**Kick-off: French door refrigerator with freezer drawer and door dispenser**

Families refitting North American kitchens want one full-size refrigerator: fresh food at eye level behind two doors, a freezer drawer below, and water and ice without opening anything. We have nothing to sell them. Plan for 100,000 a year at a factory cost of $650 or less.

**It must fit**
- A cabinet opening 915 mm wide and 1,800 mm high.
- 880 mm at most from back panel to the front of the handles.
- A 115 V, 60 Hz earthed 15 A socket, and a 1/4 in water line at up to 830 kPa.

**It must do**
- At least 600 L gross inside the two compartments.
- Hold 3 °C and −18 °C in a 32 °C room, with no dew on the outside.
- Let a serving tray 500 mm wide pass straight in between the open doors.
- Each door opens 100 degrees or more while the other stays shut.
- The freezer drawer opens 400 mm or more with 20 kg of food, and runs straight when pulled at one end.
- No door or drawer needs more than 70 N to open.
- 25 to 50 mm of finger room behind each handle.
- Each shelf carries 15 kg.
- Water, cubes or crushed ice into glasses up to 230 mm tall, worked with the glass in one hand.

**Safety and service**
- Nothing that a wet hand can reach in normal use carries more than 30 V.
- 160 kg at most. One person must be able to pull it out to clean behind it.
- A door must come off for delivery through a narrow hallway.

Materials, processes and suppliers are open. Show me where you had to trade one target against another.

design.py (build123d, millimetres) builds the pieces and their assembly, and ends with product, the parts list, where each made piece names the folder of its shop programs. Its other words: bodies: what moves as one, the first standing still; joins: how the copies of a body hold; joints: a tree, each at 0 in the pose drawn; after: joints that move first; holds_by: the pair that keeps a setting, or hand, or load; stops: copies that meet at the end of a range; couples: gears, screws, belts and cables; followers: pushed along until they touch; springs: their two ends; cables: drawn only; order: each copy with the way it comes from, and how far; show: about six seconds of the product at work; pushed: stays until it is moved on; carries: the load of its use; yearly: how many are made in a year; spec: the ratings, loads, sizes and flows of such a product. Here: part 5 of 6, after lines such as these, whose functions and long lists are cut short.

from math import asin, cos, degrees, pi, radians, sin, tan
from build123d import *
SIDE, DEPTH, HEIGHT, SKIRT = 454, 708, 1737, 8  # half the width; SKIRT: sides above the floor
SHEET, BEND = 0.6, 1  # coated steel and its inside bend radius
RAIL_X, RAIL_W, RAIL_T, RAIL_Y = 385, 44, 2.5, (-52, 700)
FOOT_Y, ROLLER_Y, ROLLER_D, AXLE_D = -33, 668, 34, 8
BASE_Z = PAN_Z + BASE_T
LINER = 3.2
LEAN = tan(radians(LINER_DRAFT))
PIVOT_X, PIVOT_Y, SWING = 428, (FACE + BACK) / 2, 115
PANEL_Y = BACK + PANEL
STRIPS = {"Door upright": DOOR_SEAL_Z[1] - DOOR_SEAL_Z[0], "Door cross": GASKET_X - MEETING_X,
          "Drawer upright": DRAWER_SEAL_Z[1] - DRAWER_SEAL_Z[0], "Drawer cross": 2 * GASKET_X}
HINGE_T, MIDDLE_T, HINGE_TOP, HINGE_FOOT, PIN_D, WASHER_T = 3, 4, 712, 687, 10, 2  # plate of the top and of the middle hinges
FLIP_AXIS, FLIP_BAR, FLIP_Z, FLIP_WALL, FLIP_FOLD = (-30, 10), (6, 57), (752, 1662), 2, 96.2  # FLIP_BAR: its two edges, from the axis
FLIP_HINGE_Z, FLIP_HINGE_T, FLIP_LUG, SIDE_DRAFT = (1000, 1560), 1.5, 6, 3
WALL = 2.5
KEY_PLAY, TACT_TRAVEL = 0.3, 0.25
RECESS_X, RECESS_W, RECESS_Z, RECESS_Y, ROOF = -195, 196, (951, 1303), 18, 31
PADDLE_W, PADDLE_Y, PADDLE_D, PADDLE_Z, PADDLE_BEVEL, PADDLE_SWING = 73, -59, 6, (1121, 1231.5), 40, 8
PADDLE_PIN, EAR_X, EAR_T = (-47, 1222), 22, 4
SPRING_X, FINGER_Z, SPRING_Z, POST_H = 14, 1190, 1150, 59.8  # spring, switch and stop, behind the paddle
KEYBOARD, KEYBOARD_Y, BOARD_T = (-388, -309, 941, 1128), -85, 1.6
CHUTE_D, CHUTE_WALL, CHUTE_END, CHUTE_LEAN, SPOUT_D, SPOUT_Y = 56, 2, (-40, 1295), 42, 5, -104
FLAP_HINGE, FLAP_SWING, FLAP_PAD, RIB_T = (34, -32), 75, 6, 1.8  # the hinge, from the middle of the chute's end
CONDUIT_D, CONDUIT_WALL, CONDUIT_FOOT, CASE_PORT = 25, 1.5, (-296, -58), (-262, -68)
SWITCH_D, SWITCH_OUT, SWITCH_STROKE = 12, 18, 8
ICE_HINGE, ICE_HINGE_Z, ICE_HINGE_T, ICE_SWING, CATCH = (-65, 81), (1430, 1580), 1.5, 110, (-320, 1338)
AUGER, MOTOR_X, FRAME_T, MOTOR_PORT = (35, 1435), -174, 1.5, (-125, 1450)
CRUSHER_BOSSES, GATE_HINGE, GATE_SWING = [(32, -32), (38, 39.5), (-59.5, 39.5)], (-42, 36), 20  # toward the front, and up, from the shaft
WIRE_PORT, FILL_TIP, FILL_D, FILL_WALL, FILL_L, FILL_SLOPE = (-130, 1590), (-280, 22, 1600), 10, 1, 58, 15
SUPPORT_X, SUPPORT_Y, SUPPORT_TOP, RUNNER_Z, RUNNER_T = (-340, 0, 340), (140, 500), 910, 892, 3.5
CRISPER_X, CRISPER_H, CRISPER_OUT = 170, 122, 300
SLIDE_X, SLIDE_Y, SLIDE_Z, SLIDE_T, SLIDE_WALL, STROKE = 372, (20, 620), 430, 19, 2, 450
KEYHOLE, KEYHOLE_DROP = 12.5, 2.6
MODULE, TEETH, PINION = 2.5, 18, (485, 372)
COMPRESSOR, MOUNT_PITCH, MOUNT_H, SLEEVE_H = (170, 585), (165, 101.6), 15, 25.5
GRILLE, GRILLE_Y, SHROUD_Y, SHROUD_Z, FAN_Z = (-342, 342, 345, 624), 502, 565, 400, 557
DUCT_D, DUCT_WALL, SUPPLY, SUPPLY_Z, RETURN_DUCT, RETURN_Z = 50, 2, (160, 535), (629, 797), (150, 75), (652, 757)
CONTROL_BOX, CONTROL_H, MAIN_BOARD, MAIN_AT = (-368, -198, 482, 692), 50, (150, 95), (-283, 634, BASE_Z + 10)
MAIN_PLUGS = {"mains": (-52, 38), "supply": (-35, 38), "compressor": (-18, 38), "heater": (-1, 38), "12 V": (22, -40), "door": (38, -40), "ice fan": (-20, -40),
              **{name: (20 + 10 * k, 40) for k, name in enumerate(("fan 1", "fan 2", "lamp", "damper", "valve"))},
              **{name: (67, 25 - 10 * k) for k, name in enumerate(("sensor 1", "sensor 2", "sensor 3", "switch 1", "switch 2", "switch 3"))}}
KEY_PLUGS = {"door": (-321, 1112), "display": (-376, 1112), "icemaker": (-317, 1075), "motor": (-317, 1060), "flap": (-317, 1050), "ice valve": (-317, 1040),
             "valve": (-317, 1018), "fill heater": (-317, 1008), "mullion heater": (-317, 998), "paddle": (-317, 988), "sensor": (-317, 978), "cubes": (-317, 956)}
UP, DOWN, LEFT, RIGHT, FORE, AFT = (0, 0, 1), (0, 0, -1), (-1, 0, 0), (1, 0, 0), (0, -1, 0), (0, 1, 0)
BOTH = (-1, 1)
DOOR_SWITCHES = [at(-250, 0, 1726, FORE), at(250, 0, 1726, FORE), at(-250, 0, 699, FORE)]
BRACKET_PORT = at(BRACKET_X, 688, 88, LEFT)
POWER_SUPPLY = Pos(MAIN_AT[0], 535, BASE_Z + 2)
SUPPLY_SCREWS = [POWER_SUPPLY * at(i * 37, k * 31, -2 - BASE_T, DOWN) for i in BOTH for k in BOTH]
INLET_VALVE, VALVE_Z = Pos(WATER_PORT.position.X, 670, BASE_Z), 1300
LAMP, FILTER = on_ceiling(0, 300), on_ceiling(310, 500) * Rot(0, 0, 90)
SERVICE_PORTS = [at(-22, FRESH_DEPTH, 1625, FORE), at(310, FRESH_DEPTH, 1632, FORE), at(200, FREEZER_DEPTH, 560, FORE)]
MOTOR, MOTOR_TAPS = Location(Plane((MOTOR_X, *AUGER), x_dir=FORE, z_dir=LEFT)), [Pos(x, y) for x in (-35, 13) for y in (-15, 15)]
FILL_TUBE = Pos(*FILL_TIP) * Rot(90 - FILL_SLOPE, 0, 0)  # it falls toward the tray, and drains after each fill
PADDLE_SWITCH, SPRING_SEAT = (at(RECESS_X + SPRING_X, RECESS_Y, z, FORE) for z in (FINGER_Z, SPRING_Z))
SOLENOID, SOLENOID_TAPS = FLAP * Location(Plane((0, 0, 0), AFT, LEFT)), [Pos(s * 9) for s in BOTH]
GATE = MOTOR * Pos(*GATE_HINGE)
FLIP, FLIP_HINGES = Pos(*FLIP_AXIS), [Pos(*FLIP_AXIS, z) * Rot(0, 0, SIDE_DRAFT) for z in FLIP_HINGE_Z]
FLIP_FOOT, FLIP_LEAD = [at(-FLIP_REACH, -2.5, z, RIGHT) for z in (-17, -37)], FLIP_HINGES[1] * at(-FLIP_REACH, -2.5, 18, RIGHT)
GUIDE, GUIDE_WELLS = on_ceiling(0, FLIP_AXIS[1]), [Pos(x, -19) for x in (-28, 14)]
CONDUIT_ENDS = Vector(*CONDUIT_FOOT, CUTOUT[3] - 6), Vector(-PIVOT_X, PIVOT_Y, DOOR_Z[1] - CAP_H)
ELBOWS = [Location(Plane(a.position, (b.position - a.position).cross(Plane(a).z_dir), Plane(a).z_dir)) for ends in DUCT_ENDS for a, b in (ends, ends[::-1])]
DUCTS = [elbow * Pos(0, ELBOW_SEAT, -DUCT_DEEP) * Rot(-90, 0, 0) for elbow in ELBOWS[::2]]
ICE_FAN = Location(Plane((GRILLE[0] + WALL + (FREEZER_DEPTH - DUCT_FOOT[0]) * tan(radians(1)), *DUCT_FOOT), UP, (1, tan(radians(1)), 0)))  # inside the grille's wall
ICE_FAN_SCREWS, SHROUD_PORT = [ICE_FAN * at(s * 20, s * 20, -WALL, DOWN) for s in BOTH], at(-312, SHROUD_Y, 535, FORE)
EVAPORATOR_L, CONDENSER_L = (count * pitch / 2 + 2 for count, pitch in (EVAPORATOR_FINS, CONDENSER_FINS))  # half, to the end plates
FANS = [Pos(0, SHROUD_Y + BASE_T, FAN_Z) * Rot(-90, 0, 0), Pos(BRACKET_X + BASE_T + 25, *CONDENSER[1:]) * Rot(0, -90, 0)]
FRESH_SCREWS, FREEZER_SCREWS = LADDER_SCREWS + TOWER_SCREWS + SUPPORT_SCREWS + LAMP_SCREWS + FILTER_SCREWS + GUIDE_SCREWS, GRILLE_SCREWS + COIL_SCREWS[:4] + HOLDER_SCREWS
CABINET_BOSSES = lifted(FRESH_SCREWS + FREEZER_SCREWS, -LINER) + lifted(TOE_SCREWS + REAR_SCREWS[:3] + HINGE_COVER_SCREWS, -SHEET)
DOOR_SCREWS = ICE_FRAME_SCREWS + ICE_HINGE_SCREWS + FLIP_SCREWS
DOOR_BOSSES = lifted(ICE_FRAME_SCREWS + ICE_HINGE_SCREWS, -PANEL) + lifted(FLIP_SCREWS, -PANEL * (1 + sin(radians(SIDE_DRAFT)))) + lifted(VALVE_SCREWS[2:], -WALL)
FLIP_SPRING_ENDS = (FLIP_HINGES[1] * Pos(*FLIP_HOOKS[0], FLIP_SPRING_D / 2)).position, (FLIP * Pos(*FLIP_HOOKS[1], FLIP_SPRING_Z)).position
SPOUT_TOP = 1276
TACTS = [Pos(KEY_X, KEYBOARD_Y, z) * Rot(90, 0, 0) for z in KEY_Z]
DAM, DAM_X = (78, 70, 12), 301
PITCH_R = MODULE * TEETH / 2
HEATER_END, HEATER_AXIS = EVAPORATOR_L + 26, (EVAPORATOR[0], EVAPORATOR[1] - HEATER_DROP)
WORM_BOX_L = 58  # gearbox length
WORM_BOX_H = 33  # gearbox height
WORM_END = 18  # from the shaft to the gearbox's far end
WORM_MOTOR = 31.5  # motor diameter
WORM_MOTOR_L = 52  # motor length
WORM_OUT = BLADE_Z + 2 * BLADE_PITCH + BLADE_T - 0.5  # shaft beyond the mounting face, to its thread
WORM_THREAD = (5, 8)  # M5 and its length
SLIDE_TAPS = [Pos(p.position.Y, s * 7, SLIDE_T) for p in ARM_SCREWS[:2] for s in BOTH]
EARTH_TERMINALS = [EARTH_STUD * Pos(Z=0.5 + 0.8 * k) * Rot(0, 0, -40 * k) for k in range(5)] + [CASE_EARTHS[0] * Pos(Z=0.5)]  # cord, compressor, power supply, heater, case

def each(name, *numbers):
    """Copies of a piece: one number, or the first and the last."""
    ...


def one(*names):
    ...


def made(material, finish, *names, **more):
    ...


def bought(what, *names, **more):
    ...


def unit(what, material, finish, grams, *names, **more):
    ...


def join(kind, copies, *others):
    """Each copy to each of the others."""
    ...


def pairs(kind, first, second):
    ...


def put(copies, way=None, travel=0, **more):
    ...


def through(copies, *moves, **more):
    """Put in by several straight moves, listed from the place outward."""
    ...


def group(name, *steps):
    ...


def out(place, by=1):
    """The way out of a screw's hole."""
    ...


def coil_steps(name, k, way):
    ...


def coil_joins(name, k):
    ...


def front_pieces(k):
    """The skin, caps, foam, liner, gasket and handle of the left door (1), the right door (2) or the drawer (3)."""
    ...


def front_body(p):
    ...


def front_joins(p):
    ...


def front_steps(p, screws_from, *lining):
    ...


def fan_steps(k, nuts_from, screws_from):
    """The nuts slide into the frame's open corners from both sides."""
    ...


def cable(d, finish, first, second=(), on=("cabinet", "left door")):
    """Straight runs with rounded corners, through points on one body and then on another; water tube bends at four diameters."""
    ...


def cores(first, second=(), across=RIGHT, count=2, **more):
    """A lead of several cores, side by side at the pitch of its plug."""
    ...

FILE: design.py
def from_main(name, pole=0):
    """From a plug of the main board up to the height of the box's holes; a terminal's poles are -1 and 1."""
    x, y = MAIN_AT[0] + MAIN_PLUGS[name][0] + 3.75 * pole, MAIN_AT[1] + MAIN_PLUGS[name][1]
    return [(x, y, MAIN_AT[2] + BOARD_T), (x, y, BASE_Z + 35)]


def from_keys(name):
    x, z = KEY_PLUGS[name]
    return [(x, KEYBOARD_Y + BOARD_T, z), (x, -65, z)]


def to_supply(k):
    """Over the control box's floor to one of the power supply's five terminals."""
    x, y, z = (POWER_SUPPLY * Pos(41, 9.5 * k, 15)).position
    return [(x + 14, 590, BASE_Z + 35), (x + 14, y, BASE_Z + 35), (x, y, z)]


def from_earth(k):
    x, y, z = (EARTH_TERMINALS[k] * Pos(11, 0, 0.8)).position
    return [(x, y, z), (x, 700, BASE_Z + 35)]


ACROSS = [tuple(BRACKET_PORT.position + step) for step in ((-22, 12, 0), (-9, 0, 0), (10, 0, 0), (22, 12, 0))]
MAINS_OUT, LOW_OUT = ([(x, y, BASE_Z + 35) for y in (684, 700)] for x in (-320, -245))
RISER = [(-245, 700, 235), (-245, 688, 250), (-245, 688, 300)]

TO_FREEZER, TO_FRESH = ([*RISER, (-245, 688, z), (x, 688, z), (x, y - 12, z)] for x, y, z in (SERVICE_PORTS[2].position, SERVICE_PORTS[0].position))
TO_PLUG = [*LOW_OUT, *RISER, (-245, 688, 1712), (-366, 688, 1712), (-366, 145, 1712), (-366, 145, 1741), (-381, 134, 1742), (-381, 124, 1742)]  # under the left hinge cover
TO_PIVOT = [(-381, 108, 1742), (-381, 36, 1742), (-372, 10, 1743), (-372, -57, 1743), (-415, -57, 1743), (-424, -53, 1743), (-424, -53, 1730)]
DOWN_DOOR = [CONDUIT_ENDS[1] + (0, 0, 2), CONDUIT_ENDS[0] - (0, 0, 2)]
IN_CASE, TO_FOAM = [(-302, -65, 1150), (-302, -65, 1315)], [(*CASE_PORT, 1315), (*CASE_PORT, 1345)]
TO_ICE, TO_MOTOR = ([*IN_CASE, *TO_FOAM, (*CASE_PORT, z), (x, CASE_PORT[1], z), (x, 10, z)] for x, z in (WIRE_PORT, MOTOR_PORT))
PAST_DAMS, BEHIND = [[(s * DAM_X, 629, z) for z in (545, HEATER_AXIS[1])] for s in BOTH], [IN_CASE[0], (-302, 30, 1150), (-302, 30, 1250)]
CABINET_LEADS = {
    "fan 1": [*TO_FREEZER, (60, 580, FAN_Z)], "fan 2": [*ACROSS[:3], (-78, 660, 130), (-78, 634.8, 130)], "valve": [*ACROSS, (312, 700, 70), (312, 684, 70)],
    "ice fan": [*TO_FREEZER, *[tuple(SHROUD_PORT.position + (0, y, 0)) for y in (55, -25)], *[tuple((ICE_FAN * Pos(x, 0, 8)).position) for x in (-40, -24.8)]],
    "lamp": [*TO_FRESH, (0, 638, 1655), (0, 345, 1666), (0, 325, 1666.5), (0, 315, 1669)], "damper": [*TO_FRESH, (50, 606, 1625), (SUPPLY[0] - 43.5, 606, 1600)],
    "sensor 1": [*TO_FRESH, (20, 645, 1617)], "sensor 2": [*TO_FREEZER, *PAST_DAMS[1], (300, GRILLE_Y - 4, 338), (300, GRILLE_Y - 4, 353)], "sensor 3": [*TO_FREEZER, (230, 631, 532)],
    **{f"switch {k + 1}": [*RISER, (-245, 688, p.position.Z - 8), (p.position.X, 670, p.position.Z - 8), tuple(p.position + (0, 22, 0))] for k, p in enumerate(DOOR_SWITCHES)}}
MOTOR_TAGS = [(MOTOR * Pos(WORM_END - WORM_BOX_L - WORM_MOTOR_L - 7, s * WORM_MOTOR * 0.33, -WORM_BOX_H / 2)).position for s in BOTH]
DOOR_LEADS = {"sensor": [*TO_ICE, (-125, -7.5, 1576)],
              "flap": [*BEHIND, (-125, 30, 1250), (SOLENOID * Pos(Z=-35)).position, (SOLENOID * Pos(Z=-18)).position],
              **{name: [*BEHIND, (x, 30, 1260), (x, 30, VALVE_Z - 19)] for name, x in (("ice valve", -280), ("valve", -255))},
              "fill heater": [*IN_CASE, *TO_FOAM, (*CASE_PORT, 1612), (FILL_TUBE * Pos(FILL_D / 2 + 0.5, 0, FILL_L - 9)).position],
              "cubes": [*TO_MOTOR, (MOTOR_PORT[0], GATE.position.Y, GATE.position.Z), (GATE * Pos(Z=-18)).position],
              "paddle": [(-302, -65, 1000), (-302, 32, 1190), (-205, 42, 1190), (RECESS_X + SPRING_X, 40, FINGER_Z)]}
CORES, WATER = ((-1, "black plastic"), (1, "white plastic")), (6.35, "#dfe8f0 plastic")  # live and neutral; 1/4 in tube
CABLES = [
    cable(8, "black rubber", [(-166, 695.2, 18.7), (-230, 695.2, 18.7), (-320, 745, 18.7), (-320, 745, 115), (-320, 697, 115)]),
    *[cable(2.8, "green plastic", [*from_earth(k), *route]) for k, route in enumerate((
        [(-300, 700, 100), (-320, 697, 115)], [*ACROSS, (COMPRESSOR[0], 700, 100), (COMPRESSOR[0], 670, 100)], [*MAINS_OUT[::-1], *to_supply(0)],
        [*TO_FREEZER, *PAST_DAMS[1], *[(EVAPORATOR_L + 4.5, y, HEATER_AXIS[1]) for y in (625, HEATER_AXIS[0] + 16)]], from_earth(5)[::-1]))],
    *[cable(2.8, colour, [*from_main("mains", pole), *MAINS_OUT, (-320, 697, 115)]) for pole, colour in CORES],
    *[cable(2.8, colour, [*from_main("supply", pole), *to_supply(1.5 - pole / 2)]) for pole, colour in CORES],
    *[cable(2.8, colour, [*from_main("compressor", pole), *MAINS_OUT, *ACROSS, (COMPRESSOR[0] + 8 * pole, 700, 100), (COMPRESSOR[0] + 8 * pole, 670, 100)]) for pole, colour in CORES],
    *[cable(2.8, colour, [*from_main("heater", pole), *MAINS_OUT, *TO_FREEZER, *PAST_DAMS[pole > 0], *[(pole * x, *HEATER_AXIS) for x in (DAM_X, HEATER_END)]]) for pole, colour in CORES],
    *[cable(1.6, colour, [*from_main("12 V", pole / 2), *to_supply(pole / 2 - 1.5)]) for pole, colour in ((-1, "red plastic"), (1, "black plastic"))],
    *[core for name, route in CABINET_LEADS.items() for core in cores([*from_main(name), *LOW_OUT, *route], across=AFT if name[0] == "s" else RIGHT)],
    *cores([*from_main("door"), *TO_PLUG], count=4),
    *cores(TO_PIVOT, [*DOWN_DOOR, *IN_CASE[::-1], *from_keys("door")[::-1]], count=4),

    *cores([*from_keys("mullion heater"), *IN_CASE, *TO_FOAM, (*CASE_PORT, FLIP_LEAD.position.Z), *[(FLIP_LEAD * Pos(Z=z)).position for z in (-30, 4)]],
           [(FLIP * Pos(x, y, FLIP_LEAD.position.Z)).position for x, y in ((8, 0), (20, 0), (24, SHEET + 0.5 - FLIP_AXIS[1]))], UP, on=("left door", "flip mullion")),
    *cores([], [*from_keys("icemaker"), *TO_ICE, (-170, 10, WIRE_PORT[1])], UP, 4),
    *cores([], [*from_keys("display"), (-376, -65, 1160), (-376, -87, 1160)], count=4),
    *[cable(1.6, colour, [], [*[Vector(p) + (0, 0, 1.25 * s) for p in (*from_keys("motor"), *TO_MOTOR, (MOTOR_PORT[0], 140, MOTOR_PORT[1]))], tag + (12, 6, 0), tag])
      for s, tag, colour in zip(BOTH, MOTOR_TAGS, ("red plastic", "black plastic"))],

    *[core for name, route in DOOR_LEADS.items() for core in cores([], [*from_keys(name), *route], UP)],
    # Inlet valve, filter, union on the hinge, door valve, then spout and fill tube; no tank chills the water
    cable(*WATER, [(325, 730, 85), (325, 692, 85)]),
    cable(*WATER, [(325, 648, 85), (325, 593, 85), (420, 593, 85), (420, 688, 140), (420, 688, 1636), (310, 688, 1636), (310, 600, 1638)]),
    cable(*WATER, [(310, 400, 1643), (310, 345, 1643), (310, 345, 1588), (310, 590, 1588), (310, 635, 1628), (310, 688, 1628), (310, 688, 1712), (-366, 688, 1712), (-366, 140, 1688), (-366, 140, 1743)]),
    cable(*WATER, [(-366, 121, 1762), (-366, 95, 1762), (-354, 42, 1746.5), (-354, -53, 1746.5), (-434, -49, 1746.5)],
          [(-432, -49, 1720), DOWN_DOOR[1], (-290, CONDUIT_FOOT[1], VALVE_Z), (-290, 0, VALVE_Z)]),
    cable(*WATER, [], [(-250, 0, VALVE_Z), (-250, -80, 1322), (RECESS_X, -90, 1322), (RECESS_X, -90, 1300), (RECESS_X, SPOUT_Y, 1286), (RECESS_X, SPOUT_Y, SPOUT_TOP)]),
    cable(*WATER, [], [(-270, 0, VALVE_Z), (*CASE_PORT, VALVE_Z), (*CASE_PORT, 1360), *[(FILL_TUBE * Pos(Z=FILL_L + z)).position for z in (36, 0)]]),
]


def bosses(wall):
    """The screw bosses behind a wall, with their places."""
    return [(f"Screw boss-{k + 1}", place) for k, (place, name) in enumerate(zip(CABINET_BOSSES + DOOR_BOSSES, BOSS_WALLS)) if name == wall]


def backed(wall, *more):
    """A wall with its screw bosses and what else is foamed in on it, built aside."""
    ways = {}
    for copy, place in bosses(wall):
        ways.setdefault(tuple(round(v) for v in out(place, -1)), []).append(copy)
    return group(wall, put(wall + "-1"), *[put(copies, way, 30) for way, copies in ways.items()], *more)


BOSS_WALLS = ["Fresh liner"] * len(FRESH_SCREWS) + ["Freezer liner"] * len(FREEZER_SCREWS) + ["Floor pan"] * 5 + ["Top panel"] * 2 + ["Left liner"] * len(DOOR_SCREWS) + ["Dispenser case"] * 2
LEFT_DOOR, RIGHT_DOOR, DRAWER = (front_pieces(k) for k in (1, 2, 3))
DISPENSER = (one("Dispenser case", "Bezel", "Window", "Display", "Key board", "Funnel", "Flap solenoid", "Spout", "Chute", "Conduit", "Paddle switch", "Paddle spring", "Drip tray",
                 "Drip grille", "Door valve") + each("Bezel screw", 1, 3) + each("Lens", 1, 6) + each("Tact switch", 1, 6) + each("Key board screw", 1, 6) + each("Door valve screw", 1, 2) + each("Solenoid screw", 1, 2))
ICE_WORKS = (one("Ice frame", "Icemaker", "Fill tube", "Fill heater", "Ice bin", "Crusher housing", "Gate solenoid", "Auger gearbox", "Auger motor", "Motor tags", "Strike disc") + each("Ice frame screw", 1, 3) + each("Motor washer", 1, 4) + each("Motor screw", 1, 4)
             + each("Ice hinge", 1, 2) + each("Ice hinge screw", 1, 4) + each("Port sleeve", 1, 2) + ["Temperature sensor-4"] + each("Crusher screw", 1, 3) + each("Fixed blade", 1, 2) + each("Solenoid screw", 3, 4))
FLIP_MOUNTS = each("Flip hinge", 1, 2) + each("Flip hinge screw", 1, 4) + one("Flip spring")
STOPS = [[f"Door stop-{k}", f"Stop pin-{k}", *each("Stop screw", 2 * k - 1, 2 * k)] for k in (1, 2)]
STAINLESS = {"material": "stainless steel 304", "finish": "stainless steel"}
SIDES, WHITE, PAINT, ZINC = each("Side panel", 1, 2), "white plastic", "white paint", "zinc steel"
TO_FRONT = (0, -750, 0)
GEAR_MOTOR, SLIDE = "worm gear motor 12 V 16 rpm, 6 N m, 58 x 40, shaft 8 mm with two flats and M5 end", "heavy partial-extension ball slide 53 x 19 x 600, opens 450, 100 kg"
FLAP_DRIVE, GATE_DRIVE = (f"rotary solenoid 12 V {watts} W, {swing} degrees, spring return, knurled 4 mm shaft" for watts, swing in ((6, FLAP_SWING), (3, GATE_SWING)))


def threads(places, d, pitch, low, high, male=False):
    return [{"male": male, "d": d, "pitch": pitch, "from": list((p * Pos(Z=low)).position), "to": list((p * Pos(Z=high)).position)} for p in places]


product = {
    "name": "French door refrigerator",
    "yearly": 100000,
    "pieces": {
        **made("steel DC01", PAINT, "Side panel", "Top panel", "Floor pan", "Mullion", "Left skin", "Right skin", "Drawer skin", "Ladder", "Left arm", "Right arm", "Flip face"),
        **made("mild steel S235", PAINT, "Base rail"),
        **made("structural steel S355", PAINT, "Shelf arm"),
        **made("galvanised steel DX51D", ZINC, "Back panel", "Compressor base", "Rear cover", "Fan bracket", "Fan shroud"),
        **made("mild steel S235", "steel", "Corner anchor", "Hinge anchor", "Arm anchor", "Stud plate"),
        **made("mild steel S235", ZINC, "Left middle hinge", "Right middle hinge", "Top hinge", "Top pivot", "Door stop", "Cross bar"),
        **made("cold-heading steel C10C", ZINC, "Hinge pin", "Roller pin", "Handle stud"),
        **made("stainless steel 304", "stainless steel", "Ice frame", "Ice hinge", "Auger", "Spout", "Paddle spring", "Crusher blade", "Fixed blade", "Flip hinge", "Flip spring"),
        **made("aluminium A380", PAINT, "Door handle", "Drawer handle"),
        **made("aluminium 3003-H14", "aluminium", "Gutter"),
        **made("aluminium 5052-H32", "aluminium", "End plate"),
        **made("aluminium 6063-T6", "aluminium", "Fill tube", "Drain tube"),
        **made("aluminium 1050-H14", "aluminium", "Evaporator fins", "Condenser fins"),
        **made("copper", "copper", "Evaporator hairpin", "Condenser hairpin", "Return bend", "Inlet tail", "Outlet tail", "Discharge pipe", "Liquid pipe", "Warm loop", "Capillary",
               "Suction pipe", "Suction loop"),
        **made("ABS", WHITE, "Fresh liner", "Freezer liner", "Left liner", "Right liner", "Drawer liner", "Toe cover", "Left hinge cover", "Right hinge cover", "Top cap", "Bottom cap",
               "Drawer cap", "Door grip", "Drawer grip", "Dispenser case", "Bezel", "Key", "Funnel", "Paddle", "Drip tray", "Drip grille", "Ice cover", "Freezer grille",
               "Air tower", "Shelf frame", "Crisper cover", "Crisper support", "Flip mullion", "Crusher housing", "Screw boss", "Left holder", "Right holder", "Duct elbow", "Chute flap"),
        **made("ABS V0", "grey plastic", "Control box", "Control lid"),
        **made("PVC", WHITE, *[f"{name} gasket" for name in STRIPS], flexible=True),
        **made("PVC", WHITE, "Air sleeve", "Return sleeve", "Port sleeve", "Fan sleeve", "Supply duct", "Return duct", "Chute", "Conduit"),
        **made("PS", "clear", "Crisper", "Door bin", "Ice bin"),
        **made("PC", WHITE, "Lamp cover"),
        **made("PP", WHITE, "Basket", "Freezer tray", "Water tray"),
        **made("acetal (POM)", WHITE, "Roller", "Pinion", "Auger wheel", "Blade spacer", "Cube gate", "Flip guide"),
        **made("acrylic", "#d0d2d4 plastic", "Window"),
        **made("acrylic", WHITE, "Lens"),
        **made("foam", "grey plastic", "Ice lining", "Duct seal", "Air dam", "Tower seal", "Tower lining", "Flap pad", "Flip core"),
        **made("FR4", "green", "Main board", "Key board"),
        **bought("TAPPING 4.2x9.5", "Bracket screw", "Condenser screw", "Tray screw", "Shroud screw", "Inlet valve screw", "Lower rear screw"),
        **bought("TAPPING 4.2x13", "Lid screw", "Rail screw"),
        **bought("TAPPING 4.2x19", "Toe screw", "Grille screw", "Tower screw", "Filter screw", "Lamp screw", "Ladder screw", "Support screw",
                 "Holder screw", "Hinge cover screw", "Door valve screw", "Upper rear screw", "Stop screw", "Flip hinge screw", "Guide screw"),
        **bought("TAPPING 4.2x13", "Bezel screw", **STAINLESS),
        **bought("TAPPING 4.2x19", "Ice frame screw", "Ice hinge screw", "Evaporator screw", "Crusher screw", **STAINLESS),
        **bought("TAPPING 2.9x9.5", "Main board screw", "Key board screw", "Ice fan screw"),
        **bought("ISO4017 M6x12", "Hinge bolt", "Arm bolt", "Base bolt"),  # these, the handle studs and the set screws go in with threadlocker
        **bought("ISO4017 M6x35", "Mount bolt"),
        **bought("ISO4026 M4x10", "Set screw"),
        **bought("ISO7045 M4x6", "Motor screw", **STAINLESS),
        **bought("ISO7045 M3x6", "Solenoid screw", **STAINLESS),
        **bought("ISO7045 M3x5", "Supply screw"),
        **bought("ISO7045 M4x8", "Arm screw"),
        **bought("ISO7045 M4x12", "Fan screw", "Earth screw"),
        **bought("ISO10511 M4", "Fan nut"),
        **bought("ISO7040 M5", "Blade nut", **STAINLESS),
        **bought("ISO2338 6x24", "Guide pin", **STAINLESS),
        **bought("ISO4032 M4", "Earth nut"),
        **bought("ISO4032 M6", "Base nut"),
        **bought("ISO4032 M10", "Foot nut"),
        **bought("ISO2338 10x10", "Stop pin"),
        **bought("NYLON M10", "Hinge washer"),
        **bought("ISO7089 M6", "Arm spacer"),
        **bought("MAGNET 20x2", "Ice magnet"),
        **bought("DIN6799 7", "Roller clip"),
        **unit("serrated flange nut M6, class 8, zinc plated, DIN 6923", "steel, class 8", ZINC, 3.8, "Mount nut", threads=threads([Pos()], 6, 1, 0, 6)),
        **unit("flanged weld nut M4, flange 15, unplated", "steel", "steel", 2, "Weld nut", threads=threads([Pos()], 4, 0.7, 0, 5)),
        **unit("knurled pin 3 x 14", "stainless steel", "stainless steel", 0.8, "Paddle pin"),
        **unit("knurled pin 3 x 10", "stainless steel", "stainless steel", 0.6, "Ice hinge pin", "Flip hinge pin"),
        **unit("push-on fastener for a 5 mm rod", "stainless steel", "stainless steel", 0.2, "Auger clip"),
        **unit("steel strike disc 22 x 1, self-adhesive", "steel", ZINC, 3, "Strike disc"),
        **unit("levelling leg M10 x 37, hexagon base 30, 150 kg", "steel", ZINC, 60, "Levelling foot", threads=threads([Pos()], 10, 1.5, 7, 44, True)),
        **{name: unit(f"two-part polyurethane resin, {grams} g, poured in place and blown to 40 kg/m3", "polyurethane resin", "#efe3b0 plastic", grams, name)[name]
           for name, grams in (("Cabinet foam", 13200), ("Left foam", 1360), ("Right foam", 1400), ("Drawer foam", 1800))},  # only the resin is bought; the maker foams it in a fixture
        **unit("hermetic compressor R134a 115 V 150 W with starter and overload protector", "steel", "black paint", 8500, "Compressor"),
        **unit("compressor grommet 30 x 24 for a 19 mm hole", "rubber", "black rubber", 14, "Rubber mount"),
        **unit("steel spacer sleeve 9 x 6.4 x 25.5", "steel", ZINC, 6, "Mount sleeve"),
        **unit("push-in rubber grommet, 20 mm hole, 14 mm bore, 0.6 to 1 mm panel", "rubber", "black rubber", 1.7, "Grommet"),
        **unit("foam tape 11 x 20 x 514, self-adhesive", "foam", "grey plastic", 4, "Coil seal"),
        **unit("foam tape 6 x 9 x 1300, self-adhesive", "foam", "grey plastic", 5, "Shroud seal"),
        **unit("sealing patch 36, self-adhesive", "PVC", WHITE, 0.3, "Foam patch"),
        **unit("drop-in mushroom vent for a 46 mm bore", "PP", WHITE, 8, "Return cap"),
        **unit("duckbill drain valve for a 16 mm spout", "rubber EPDM", "black rubber", 4, "Drain valve"),
        **unit("pressed refrigerant tube connector, 10 to 2 mm", "brass", "brass", 25, "Capillary union"),
        **unit("pressed refrigerant tube connector, 10 to 8 mm", "brass", "brass", 22, "Suction union"),
        **unit("filter drier 10 g with inlet tube", "copper", "copper", 70, "Drier"),
        **unit("defrost heater 115 V 250 W with unheated ends, earth tag, thermostat and thermal fuse", "stainless steel", "stainless steel", 90, "Defrost heater"),
        **unit("aluminium foil 520 x 60 x 0.2, self-adhesive", "aluminium", "aluminium", 17, "Heat shield"),
        **unit("foil heater 12 V 6 W, 900 x 42, self-adhesive", "aluminium", "aluminium", 20, "Mullion heater"),
        **unit("foil heater 12 V 1 W, self-adhesive", "aluminium", "aluminium", 1, "Fill heater"),
        **unit("axial fan 120 x 120 x 25, 12 V, 135 m3/h", "PBT", "black plastic", 85, "Fan frame", "Fan rotor"),  # 0.3 A
        **unit("axial fan 50 x 50 x 15, 12 V, 20 m3/h", "PBT", "black plastic", 14, "Ice fan frame", "Ice fan rotor"),  # 0.1 A
        **unit("two-wire air damper 12 V 1 W, motor opens, spring shuts", "ABS", WHITE, 90, "Air damper"),
        **unit("NTC temperature sensor 10 k, self-adhesive housing", "ABS", WHITE, 5, "Temperature sensor"),
        **unit("enclosed power supply 12 V 75 W, 6 A, 99 x 97 x 30", "aluminium", "aluminium", 300, "Power supply",
               threads=threads([POWER_SUPPLY.inverse() * p for p in SUPPLY_SCREWS], 3, 0.5, -3, -5)),
        **unit("solenoid water valve 12 V 5 W, continuous duty, 1/4 in push-fit, 10 bar", "PA6", "blue plastic", 110, "Inlet valve"),
        **unit("twin solenoid water valve, each coil 12 V 5 W, 1/4 in push-fit, 10 bar", "PA6", "blue plastic", 190, "Door valve"),
        **unit("elbow union, 1/4 in push-fit, 10 bar", "acetal", WHITE, 5, "Water union"),
        **unit("in-line plug and socket, 4 poles, 5 A", "PA6", WHITE, 3, "Door plug"),
        **unit("inline water filter with bracket, 1/4 in push-fit, 10 bar", "PP", WHITE, 260, "Water filter"),
        **unit("LED lamp module 12 V 3 W, self-adhesive", "aluminium", WHITE, 40, "LED lamp"),
        **unit("LCD module 5 V 0.3 W, I2C", "glass", "#d0d2d4 plastic", 90, "Display"),
        **unit("twist-tray icemaker 12 V 6 W, with feeler arm and fill contact", "PP", WHITE, 450, "Icemaker"),
        **unit(GEAR_MOTOR, "zinc alloy", "zinc alloy", 230, "Auger gearbox", threads=threads(MOTOR_TAPS, 4, 0.7, 0, -6)),
        **unit(GEAR_MOTOR, "nickel steel", "nickel", 160, "Auger motor"), **unit(GEAR_MOTOR, "brass", "brass", 0.22, "Motor tags"),
        **unit(GEAR_MOTOR, "stainless steel", "stainless steel", 28, "Motor shaft", threads=threads([Pos(Z=WORM_OUT)], WORM_THREAD[0], 0.8, 0, WORM_THREAD[1], True)),
        **unit(FLAP_DRIVE, "steel", ZINC, 45, "Flap solenoid", threads=threads(SOLENOID_TAPS, 3, 0.5, 0, -6)), **unit(FLAP_DRIVE, "steel", "steel", 4, "Solenoid shaft"),
        **unit(GATE_DRIVE, "steel", ZINC, 45, "Gate solenoid", threads=threads(SOLENOID_TAPS, 3, 0.5, 0, -6)), **unit(GATE_DRIVE, "stainless steel", "stainless steel", 4, "Gate shaft"),
        **unit("plunger door switch 12 V 1 A, 12 mm snap-in", "PA6", WHITE, 3, "Switch body", "Paddle switch", "Switch plunger"),
        **unit("tactile switch 6 x 6 x 5, 1.6 N", "PA6", "black plastic", 0.1, "Tact switch", "Tact button"),
        **unit(SLIDE, "steel", ZINC, 750, "Slide fixed rail"), **unit(SLIDE, "steel", ZINC, 750, "Slide moving rail", threads=threads(SLIDE_TAPS, 4, 0.7, 0, -4)),
        **unit("strain relief bushing, hole 14 x 12.6, round cord 8", "PA6", "black plastic", 2, "Cord bush"),
        **unit("nylon cable bushing 22 x 19", "PA6", WHITE, 1.3, "Pivot bush"),
        **unit("NEMA 5-15P plug with cord SJT 18/3, 10 A", "PVC", "black plastic", 180, "Plug"),
        **unit("ring terminal M4", "brass", "brass", 0.5, "Earth terminal"),
        **unit("toothed lock washer DIN 6797 M4", "steel", ZINC, 0.1, "Toothed lock washer"),
        **unit("serrated lock washer DIN 6798 M4", "stainless steel", "stainless steel", 0.2, "Motor washer"),
        **unit("tempered glass 4 mm", "glass", "clear", 1305, "Shelf glass"),
        **unit("tempered glass 4 mm, wide", "glass", "clear", 2490, "Cover glass"),
        **{f"{name} magnet": unit(f"flexible magnet strip 9.8 x 2.9, {30 if name.startswith('Door') else 20} N a metre, cut to {length}", "ferrite", "black rubber", round(length / 10), name)[name]
           for name, length in STRIPS.items()},
    },
    "bodies": {
        "cabinet": ["Floor pan-1"],
        "left door": front_body(LEFT_DOOR) + STOPS[0] + DISPENSER + ICE_WORKS + FLIP_MOUNTS + [copy for copy, _ in bosses("Left liner") + bosses("Dispenser case")],
        "flip mullion": one("Flip mullion", "Flip face", "Flip core", "Mullion heater", "Guide pin") + each("Flip hinge pin", 1, 2),
        "right door": front_body(RIGHT_DOOR) + STOPS[1] + each("Door bin", 1, 4),
        "drawer": (front_body(DRAWER) + each("Arm anchor", 1, 2) + each("Arm spacer", 1, 4) + each("Arm bolt", 1, 4) + each("Arm screw", 1, 4) + each("Slide moving rail", 1, 2)
                   + one("Left arm", "Right arm", "Basket", "Freezer tray")),
        "pinions": each("Pinion", 1, 2) + one("Cross bar"),
        "paddle": one("Paddle") + each("Paddle pin", 1, 2),
        "flap": one("Chute flap", "Flap pad", "Solenoid shaft"),
        "ice door": one("Ice cover", "Ice lining", "Ice magnet") + each("Ice hinge pin", 1, 2),
        "auger drive": one("Motor shaft", "Blade nut") + each("Crusher blade", 1, 3) + each("Blade spacer", 1, 4),
        "cube gate": one("Cube gate", "Gate shaft"),
        "auger": one("Auger", "Auger wheel") + each("Auger clip", 1, 2),
        **{f"{name.lower()} {k}": [f"{name}-{k}"] for name, count in (("Crisper", 2), ("Roller", 2), ("Fan rotor", 2), ("Ice fan rotor", 1), ("Switch plunger", 4), ("Key", 6), ("Tact button", 6)) for k in range(1, count + 1)},
    },
    "joins": [
        *join("weld", one("Floor pan", "Top panel"), *SIDES), *join("glue", one("Back panel"), *SIDES), *join("weld", each("Base rail", 1, 2), "Floor pan-1"),
        *join("weld", each("Corner anchor", 1, 2), "Mullion-1"), *pairs("weld", each("Corner anchor", 1, 2), SIDES), *join("weld", each("Hinge anchor", 1, 2), "Top panel-1"),
        *join("weld", each("Weld nut", 1, 2), "Floor pan-1"), *join("glue", each("Foam patch", 1, 4), "Back panel-1"),
        *[weld for k in (1, 2) for weld in join("weld", [f"Foot nut-{k}", *each("Base nut", 2 * k - 1, 2 * k)], f"Base rail-{k}")],
        *pairs("snap", each("Roller clip", 1, 2), each("Roller pin", 1, 2)),
        *join("glue", SIDES + one("Floor pan", "Top panel", "Back panel", "Fresh liner", "Freezer liner", "Warm loop", "Suction pipe"), "Cabinet foam-1"),  # here and in the doors the foam itself sticks as it rises
        *[[f"Screw boss-{k + 1}", wall + "-1", "press"] for k, wall in enumerate(BOSS_WALLS)],  # only until the foam bonds them and grips their wings
        *pairs("snap", each("Switch body", 1, 3) + one("Paddle switch", "Cord bush"), one("Top panel", "Top panel", "Mullion", "Bezel", "Rear cover")),
        *pairs("snap", each("Grommet", 1, 6), one("Floor pan", "Floor pan", "Top panel", "Fan bracket", "Rear cover", "Fan shroud")), *join("snap", each("Rubber mount", 1, 4), "Compressor-1"),
        *join("snap", one("Defrost heater"), *each("End plate", 1, 2)),
        # The hairpins slide in and are then expanded into the fins, and every solder joint of the cooling circuit is brazed with a torch
        *coil_joins("Evaporator", 0), *coil_joins("Condenser", 1),
        *pairs("solder", one("Inlet tail", "Outlet tail", "Liquid pipe", "Discharge pipe"), ["Evaporator hairpin-2", "Evaporator hairpin-4", "Condenser hairpin-1", "Condenser hairpin-3"]),
        *join("solder", one("Suction loop", "Discharge pipe"), "Compressor-1"), *join("solder", one("Liquid pipe", "Drier"), "Warm loop-1"),
        *join("solder", one("Drier", "Suction pipe"), "Capillary-1"), ["Suction loop-1", "Suction pipe-1", "solder"],
        *join("crimp", one("Capillary union"), "Capillary-1", "Inlet tail-1"), *join("crimp", one("Suction union"), "Suction pipe-1", "Outlet tail-1"),
        *join("glue", each("Return sleeve", 1, 2) + one("Air sleeve", "Gutter", "Drain tube", "Heat shield", "Coil seal") + ["Temperature sensor-3", "Duct seal-3", "Duct elbow-2", "Duct elbow-4"], "Freezer liner-1"),
        *join("glue", one("LED lamp", "Temperature sensor") + each("Duct seal", 1, 2) + ["Duct elbow-1", "Duct elbow-3"], "Fresh liner-1"),
        *pairs("glue", each("Duct elbow", 1, 4), one("Supply duct", "Supply duct", "Return duct", "Return duct")),
        *pairs("rests", each("Return cap", 1, 2), each("Return sleeve", 1, 2)), ["Drain tube-1", "Gutter-1", "weld"], ["Drain valve-1", "Drain tube-1", "press"],
        *join("glue", ["Temperature sensor-2", "Fan sleeve-1", "Duct seal-4"], "Freezer grille-1"), *join("glue", one("Air damper", "Tower lining", "Tower seal"), "Air tower-1"),
        *join("glue", each("Air dam", 1, 2) + one("Shroud seal"), "Fan shroud-1"),
        *[[f"Shelf arm-{k + 1}", f"Ladder-{ladder}", "rests"] for k, ladder in enumerate((1, 2, 1, 2, 2, 3, 2, 3))],
        *[[f"Shelf frame-{k // 2 + 1}", f"Shelf arm-{k + 1}", "rests"] for k in range(8)], *pairs("rests", each("Shelf glass", 1, 4), each("Shelf frame", 1, 4)),
        *join("rests", one("Crisper cover"), *each("Crisper support", 1, 3)), ["Cover glass-1", "Crisper cover-1", "rests"],
        *pairs("weld", each("Hinge pin", 1, 2), one("Left middle hinge", "Right middle hinge")), *pairs("weld", each("Top pivot", 1, 2), each("Top hinge", 1, 2)),
        *pairs("press", each("Pivot bush", 1, 2), each("Top pivot", 1, 2)), *pairs("weld", each("Stop pin", 1, 2), each("Door stop", 1, 2)),
        *front_joins(LEFT_DOOR), *front_joins(RIGHT_DOOR), *front_joins(DRAWER), *join("glue", each("Arm anchor", 1, 2), "Drawer liner-1"),
        *join("rests", each("Door bin", 1, 4), "Right liner-1"),
        *join("glue", one("Flip face", "Flip core"), "Flip mullion-1"), ["Mullion heater-1", "Flip face-1", "glue"], *join("press", each("Flip hinge pin", 1, 2) + one("Guide pin"), "Flip mullion-1"),
        *join("glue", one("Left skin", "Left foam", "Chute", "Conduit"), "Dispenser case-1"), *join("glue", one("Window", "Funnel") + each("Lens", 1, 6), "Bezel-1"),
        ["Display-1", "Window-1", "glue"], ["Spout-1", "Funnel-1", "glue"], *join("solder", each("Tact switch", 1, 6), "Key board-1"), *join("press", each("Paddle pin", 1, 2), "Paddle-1"),
        ["Flap pad-1", "Chute flap-1", "glue"], ["Solenoid shaft-1", "Chute flap-1", "press"], ["Drip tray-1", "Bezel-1", "rests"], ["Drip grille-1", "Drip tray-1", "rests"],
        *join("glue", one("Fill tube", "Strike disc") + each("Port sleeve", 1, 2) + ["Temperature sensor-4"], "Left liner-1"), ["Fill heater-1", "Fill tube-1", "glue"],
        *join("glue", one("Ice lining", "Ice magnet"), "Ice cover-1"), *join("press", each("Ice hinge pin", 1, 2), "Ice cover-1"),
        ["Ice bin-1", "Ice frame-1", "rests"], ["Auger wheel-1", "Auger-1", "press"], *join("crimp", each("Auger clip", 1, 2), "Auger-1"),
        ["Gate shaft-1", "Cube gate-1", "press"], *join("press", each("Pinion", 1, 2), "Cross bar-1"),

        *join("rests", one("Basket"), "Left arm-1", "Right arm-1"), ["Freezer tray-1", "Basket-1", "rests"],
    ],
    "joints": [
        # All magnet strips of a gasket hold its door shut, not only the one named; the feet screw in and out to level the case
        *[{"name": name, "type": "hinge", "on": "cabinet", "moves": name, "at": [s * PIVOT_X, PIVOT_Y, HINGE_TOP], "axis": [0, 0, s], "range": [0, SWING],
           "holds_by": [f"Door cross magnet-{k}", "Top panel-1"]} for name, s, k in (("left door", -1, 2), ("right door", 1, 4))],
        {"name": "drawer", "type": "slide", "on": "cabinet", "moves": "drawer", "at": [0, 0, SLIDE_Z], "axis": FORE, "range": [0, STROKE], "holds_by": ["Drawer cross magnet-2", "Mullion-1"]},
        {"name": "pinions", "type": "hinge", "on": "drawer", "moves": "pinions", "at": [0, *PINION], "axis": RIGHT},
        {"name": "paddle", "type": "hinge", "on": "left door", "moves": "paddle", "at": [RECESS_X, *PADDLE_PIN], "axis": RIGHT, "range": [0, PADDLE_SWING]},
        *[{"name": name, "type": "hinge", "on": "left door", "moves": name, "at": [MOTOR_X, *AUGER], "axis": LEFT} for name in ("auger drive", "auger")],
        {"name": "cube gate", "type": "hinge", "on": "left door", "moves": "cube gate", "at": list(GATE.position), "axis": RIGHT, "range": [0, GATE_SWING], "holds_by": one("Gate shaft", "Gate solenoid")},

        {"name": "flip mullion", "type": "hinge", "on": "left door", "moves": "flip mullion", "at": [*FLIP_AXIS, FLIP_HINGE_Z[0]], "axis": UP, "range": [0, FLIP_FOLD]},
        {"name": "ice fan", "type": "hinge", "on": "cabinet", "moves": "ice fan rotor 1", "at": list(ICE_FAN.position), "axis": out(ICE_FAN)},
        {"name": "flap", "type": "hinge", "on": "left door", "moves": "flap", "at": list(SOLENOID.position), "axis": out(SOLENOID), "range": [0, FLAP_SWING], "holds_by": one("Solenoid shaft", "Flap solenoid")},
        {"name": "ice door", "type": "hinge", "on": "left door", "moves": "ice door", "at": [*ICE_HINGE, ICE_HINGE_Z[0]], "axis": DOWN, "range": [0, ICE_SWING], "after": {"left door": SWING},
         "holds_by": one("Ice magnet", "Strike disc")},
        *[{"name": f"crisper {k + 1}", "type": "slide", "on": "cabinet", "moves": f"crisper {k + 1}", "at": [s * CRISPER_X, SUPPORT_Y[0], RUNNER_Z], "axis": FORE, "range": [0, CRISPER_OUT],
           "after": {"left door": SWING, "right door": SWING}} for k, s in enumerate(BOTH)],  # they come right out once the cover is lifted
        *[{"name": f"roller {k + 1}", "type": "hinge", "on": "cabinet", "moves": f"roller {k + 1}", "at": [s * RAIL_X, ROLLER_Y, ROLLER_D / 2], "axis": RIGHT} for k, s in enumerate(BOTH)],
        *[{"name": f"fan {k + 1}", "type": "hinge", "on": "cabinet", "moves": f"fan rotor {k + 1}", "at": list(fan.position), "axis": out(fan)} for k, fan in enumerate(FANS)],
        *[{"name": f"switch {k + 1}", "type": "slide", "on": "cabinet", "moves": f"switch plunger {k + 1}", "at": list(p.position), "axis": FORE, "range": [0, SWITCH_OUT + PANEL_Y]} for k, p in enumerate(DOOR_SWITCHES)],
        {"name": "switch 4", "type": "slide", "on": "left door", "moves": "switch plunger 4", "at": list(PADDLE_SWITCH.position), "axis": FORE, "range": [-SWITCH_STROKE, 0]},
        *[{"name": f"{name} {k + 1}", "type": "slide", "on": "left door", "moves": f"{name} {k + 1}", "at": list(p.position), "axis": AFT, "range": [0, play + TACT_TRAVEL]}
          for name, play in (("key", KEY_PLAY), ("tact button", 0)) for k, p in enumerate(TACTS)],
    ],
    "stops": [
        {"joint": "left door", "at": SWING, "between": ["Stop pin-1", "Left middle hinge-1"]},
        {"joint": "right door", "at": SWING, "between": ["Stop pin-2", "Right middle hinge-1"]},
        {"joint": "drawer", "at": STROKE, "between": ["Slide moving rail-1", "Slide fixed rail-1"]},
        {"joint": "flap", "at": FLAP_SWING, "between": one("Solenoid shaft", "Flap solenoid")},
        {"joint": "ice door", "at": ICE_SWING, "between": one("Ice cover", "Left liner")},
        {"joint": "paddle", "at": 0, "between": ["Paddle-1", "Funnel-1"]},
        {"joint": "cube gate", "at": GATE_SWING, "between": one("Gate shaft", "Gate solenoid")},
        {"joint": "flip mullion", "at": FLIP_FOLD, "between": one("Flip mullion", "Left liner")},
        {"joint": "paddle", "at": PADDLE_SWING, "between": ["Paddle-1", "Bezel-1"]},
        *[{"joint": f"crisper {k}", "at": CRISPER_OUT, "between": [f"Crisper-{k}", "Crisper cover-1"]} for k in (1, 2)],
    ],
    "couples": [{"follows": "pinions", "drive": "drawer", "ratio": 180 / pi / PITCH_R, "between": ["Pinion-2", "Right holder-1"]}],
    "followers": [
        *[{"joint": f"switch {k + 1}", "between": [f"Switch plunger-{k + 1}", copy], "toward": 1} for k, copy in enumerate(one("Left liner", "Right liner", "Drawer liner", "Paddle"))],
        *[{"joint": f"tact button {k}", "between": [f"Tact button-{k}", f"Key-{k}"], "toward": -1} for k in range(1, 7)],
        {"joint": "auger", "between": ["Auger-1", "Crusher blade-3"], "pushed": True},
        {"joint": "flip mullion", "between": one("Guide pin", "Flip guide"), "toward": 1},
    ],
    "springs": [{"copy": "Paddle spring-1", "from": ["left door", list(SPRING_SEAT.position)], "to": ["paddle", [RECESS_X + SPRING_X, PADDLE_Y + WALL, SPRING_Z]]},
                {"copy": "Flip spring-1", "from": ["left door", list(FLIP_SPRING_ENDS[0])], "to": ["flip mullion", list(FLIP_SPRING_ENDS[1])]}],
    "cables": CABLES,
    "order": [
        put("Floor pan-1"), put(each("Weld nut", 1, 2), UP, 60), put(SIDES[0], LEFT, 60), put(SIDES[1], RIGHT, 60), put("Mullion-1", FORE, 20), put(each("Corner anchor", 1, 2), UP, 1100),
        *[step for k in (1, 2) for step in (group(f"rail {k}", put(f"Base rail-{k}"), put([f"Foot nut-{k}", *each("Base nut", 2 * k - 1, 2 * k)], DOWN, 40)), put(f"@rail {k}", DOWN, 50))],
        through("Warm loop-1", (0, 6.5, 0), (0, 0, HEIGHT)), group("top", put("Top panel-1"), put(each("Hinge anchor", 1, 2), DOWN, 50)), put("@top", UP, 60),
        put(each("Grommet", 1, 2), DOWN, 20), put("Grommet-3", UP, 20),
        *[through(copy, out(place, -30), (0, 0, 60), TO_FRONT) for copy, place in bosses("Floor pan")], *[through(copy, out(place, -60), TO_FRONT) for copy, place in bosses("Top panel")],
        group("suction line", put("Suction pipe-1"), put("Capillary-1", AFT, 160)), backed("Freezer liner", put("@suction line", AFT, 160)), through("@Freezer liner", (0, 8, 0), (0, 0, 230), (0, DEPTH, 0)), backed("Fresh liner"), put("@Fresh liner", AFT, 720),
        *[step for k, name in ((1, "Return duct"), (0, "Supply duct")) for step in (
            group(name, put(name + "-1"), put(f"Duct elbow-{2 * k + 1}", out(DUCTS[k], -1), 20), put(f"Duct elbow-{2 * k + 2}", out(DUCTS[k]), 20)),
            through("@" + name, out(ELBOWS[0], -LINER - 1), (720 * LEAN, 720, 0)))],
        put("Back panel-1", AFT, 20),
        put("Cabinet foam-1", in_place="poured"),  # the case is painted before grommets and liners go in, and wires and water tubes are laid before the foam
        put(each("Foam patch", 1, 4), AFT, 10), *[through(copy, (0, 0, -30), (0, 60, 0)) for copy in ("Toothed lock washer-2", "Earth terminal-6", "Earth screw-2")],
        put("Toothed lock washer-3", AFT, 20), put("Earth screw-3", AFT, 30),
        put(each("Levelling foot", 1, 2), DOWN, 50), put(each("Roller", 1, 2), DOWN, 50), put("Roller pin-1", RIGHT, 60), put("Roller pin-2", LEFT, 60), put(each("Roller clip", 1, 2), AFT, 60),
        *[put([f"Switch body-{k}", f"Switch plunger-{k}"], FORE, 30) for k in (1, 2, 3)],
        group("machine", put("Compressor base-1"), group("compressor", put("Compressor-1"), put(each("Rubber mount", 1, 4), DOWN, 30), put(each("Mount sleeve", 1, 4), DOWN, 30)),
              put("@compressor", UP, 40), put(each("Mount bolt", 1, 4), DOWN, 40), put(each("Mount nut", 1, 4), UP, 170),
              group("fan", put("Fan bracket-1"), put("Grommet-4", LEFT, 20), put(["Fan frame-2", "Fan rotor-2"], RIGHT, 30), *fan_steps(1, AFT, LEFT)),
              put("@fan", UP, 230), put(each("Bracket screw", 1, 2), UP, 230),
              group("condenser", *coil_steps("Condenser", 1, AFT)), put("@condenser", LEFT, 330), put(each("Condenser screw", 1, 4), LEFT, 330),
              put("Water tray-1", UP, 200), put("Tray screw-1", UP, 200), put("Discharge pipe-1", AFT, 220),
              put("Earth screw-1", DOWN, 20), *[put(copy, UP, 200) for copy in one("Toothed lock washer") + each("Earth terminal", 1, 5) + one("Earth nut")], put("Inlet valve-1", UP, 200), put(each("Inlet valve screw", 1, 2), UP, 200),
              put("Control box-1", UP, 200), put("Power supply-1", UP, 200), put(each("Supply screw", 1, 4), DOWN, 20), put("Main board-1", UP, 200),
              put(each("Main board screw", 1, 4), UP, 200), put("Control lid-1", UP, 200), put(each("Lid screw", 1, 2), UP, 200)),
        put("@machine", AFT, 260), through(each("Base bolt", 1, 4), (0, 0, 60), (0, 250, 0)), put(one("Suction loop", "Liquid pipe", "Drier"), AFT, 220),
        group("gutter", put("Gutter-1"), put("Drain tube-1", DOWN, 20)), through("@gutter", (0, 0, 120), TO_FRONT), through("Drain valve-1", (0, 0, -11), (0, 150, 0)), through("Heat shield-1", (0, -1, 10), TO_FRONT),
        put(one("Coil seal", "Capillary union", "Suction union") + ["Temperature sensor-3"], FORE, 650),
        group("evaporator", *coil_steps("Evaporator", 0, RIGHT), put(one("Inlet tail", "Outlet tail"), RIGHT, 30)), put("@evaporator", FORE, 650), put(each("Evaporator screw", 1, 4), FORE, 650),
        put("Defrost heater-1", FORE, 650),
        through(one("Air sleeve") + each("Return sleeve", 1, 2), (0, 0, 200), TO_FRONT), through(each("Return cap", 1, 2), (0, 0, 20), TO_FRONT), through(each("Duct seal", 1, 3), (5, 0, 0), TO_FRONT),
        group("grille", put("Fan shroud-1"), put("Grommet-6", FORE, 20), put(["Fan frame-1", "Fan rotor-1"], AFT, 30), *fan_steps(0, DOWN, FORE), put(each("Air dam", 1, 2), AFT, 80), put("Shroud seal-1", FORE, 70),
              group("grille front", put("Freezer grille-1"), through(one("Ice fan frame", "Ice fan rotor"), (12, 0, 0), (0, 140, 0)), put(each("Ice fan screw", 1, 2), out(ICE_FAN, -1), 20)),
              put("@grille front", FORE, 140), put(each("Shroud screw", 1, 4), FORE, 70), put("Temperature sensor-2", FORE, 20), put("Fan sleeve-1", LEFT, 30), put("Duct seal-4", UP, 20)),
        put("@grille", FORE, 650), put(each("Grille screw", 1, 4), FORE, 650),
        group("tower", put("Air tower-1"), put("Tower lining-1", AFT, 40), put("Tower seal-1", AFT, 40)), through("@tower", (0, 0, 7.5), (0, -10, 2), TO_FRONT),
        put(each("Tower screw", 1, 2), FORE, 670), put("Air damper-1", FORE, 650), put("Temperature sensor-1", FORE, 670), put(each("Ladder", 1, 3), FORE, 670), put(each("Ladder screw", 1, 12), FORE, 670),
        *[through(copies, out(LAMP, 30), TO_FRONT) for copies in (one("LED lamp", "Water filter"), "Lamp cover-1", each("Lamp screw", 1, 2))],
        through(each("Filter screw", 1, 2), out(LAMP, 70), TO_FRONT), through("Flip guide-1", out(GUIDE, 10), TO_FRONT), through(each("Guide screw", 1, 2), out(GUIDE, 40), TO_FRONT),
        through(each("Crisper support", 1, 3), (0, 0, 5), TO_FRONT), *[through(each("Support screw", 1, 6)[k::2], (0, 0, 20), (20 * s, 0, 0), TO_FRONT) for k, s in enumerate(BOTH)],
        put(each("Crisper", 1, 2), FORE, 520), group("cover", put("Crisper cover-1"), put("Cover glass-1", UP, 20)), through("@cover", (0, 0, 12), TO_FRONT),
        through(each("Shelf arm", 1, 8), (0, 0, 9), TO_FRONT),
        *[step for k in range(1, 5) for step in (group(f"shelf {k}", put(f"Shelf frame-{k}"), put(f"Shelf glass-{k}", UP, 20)), through(f"@shelf {k}", (0, 0, 12), TO_FRONT))],
        *[through(copies, (-s * away, 0, 0), TO_FRONT) for k, (name, s) in enumerate((("Left", -1), ("Right", 1))) for copies, away in
          ((f"{name} holder-1", 1), (each("Holder screw", 5 * k + 1, 5 * k + 5), 60), ([f"Slide fixed rail-{k + 1}", f"Slide moving rail-{k + 1}"], 1), (each("Rail screw", 3 * k + 1, 3 * k + 3), 40))],
        group("carriage", put("Left arm-1"), put("Pinion-1", LEFT, 50), put("Cross bar-1", RIGHT, 30), put("Right arm-1", RIGHT, 60), put("Pinion-2", RIGHT, 50)),
        through("@carriage", (0, 0, 6), TO_FRONT), through(each("Arm screw", 1, 2), (30, 0, 0), TO_FRONT), through(each("Arm screw", 3, 4), (-30, 0, 0), TO_FRONT),
        through("Basket-1", (0, 0, 18), TO_FRONT), through("Freezer tray-1", (0, 0, 8), TO_FRONT), put("Toe cover-1", FORE, 90), put(each("Toe screw", 1, 2), FORE, 90),
        *[step for k, name in ((1, "Left"), (2, "Right")) for step in (group(f"middle hinge {k}", put(f"{name} middle hinge-1"), put(f"Hinge pin-{k}", UP, 20)), put(f"@middle hinge {k}", UP, 40))],
        put(each("Hinge bolt", 1, 4), FORE, 20), put(each("Hinge washer", 1, 2), UP, 30),
        group("drawer front", *front_steps(DRAWER, DOWN, group("lining", put("Drawer liner-1"), put(each("Arm anchor", 1, 2), FORE, 30)), put("@lining", AFT, 100)), put(each("Arm spacer", 1, 4), AFT, 40), put(each("Arm bolt", 1, 4), AFT, 40)),
        through("@drawer front", (0, 0, KEYHOLE_DROP), (KEYHOLE, 0, 0), (0, -60, 0)),
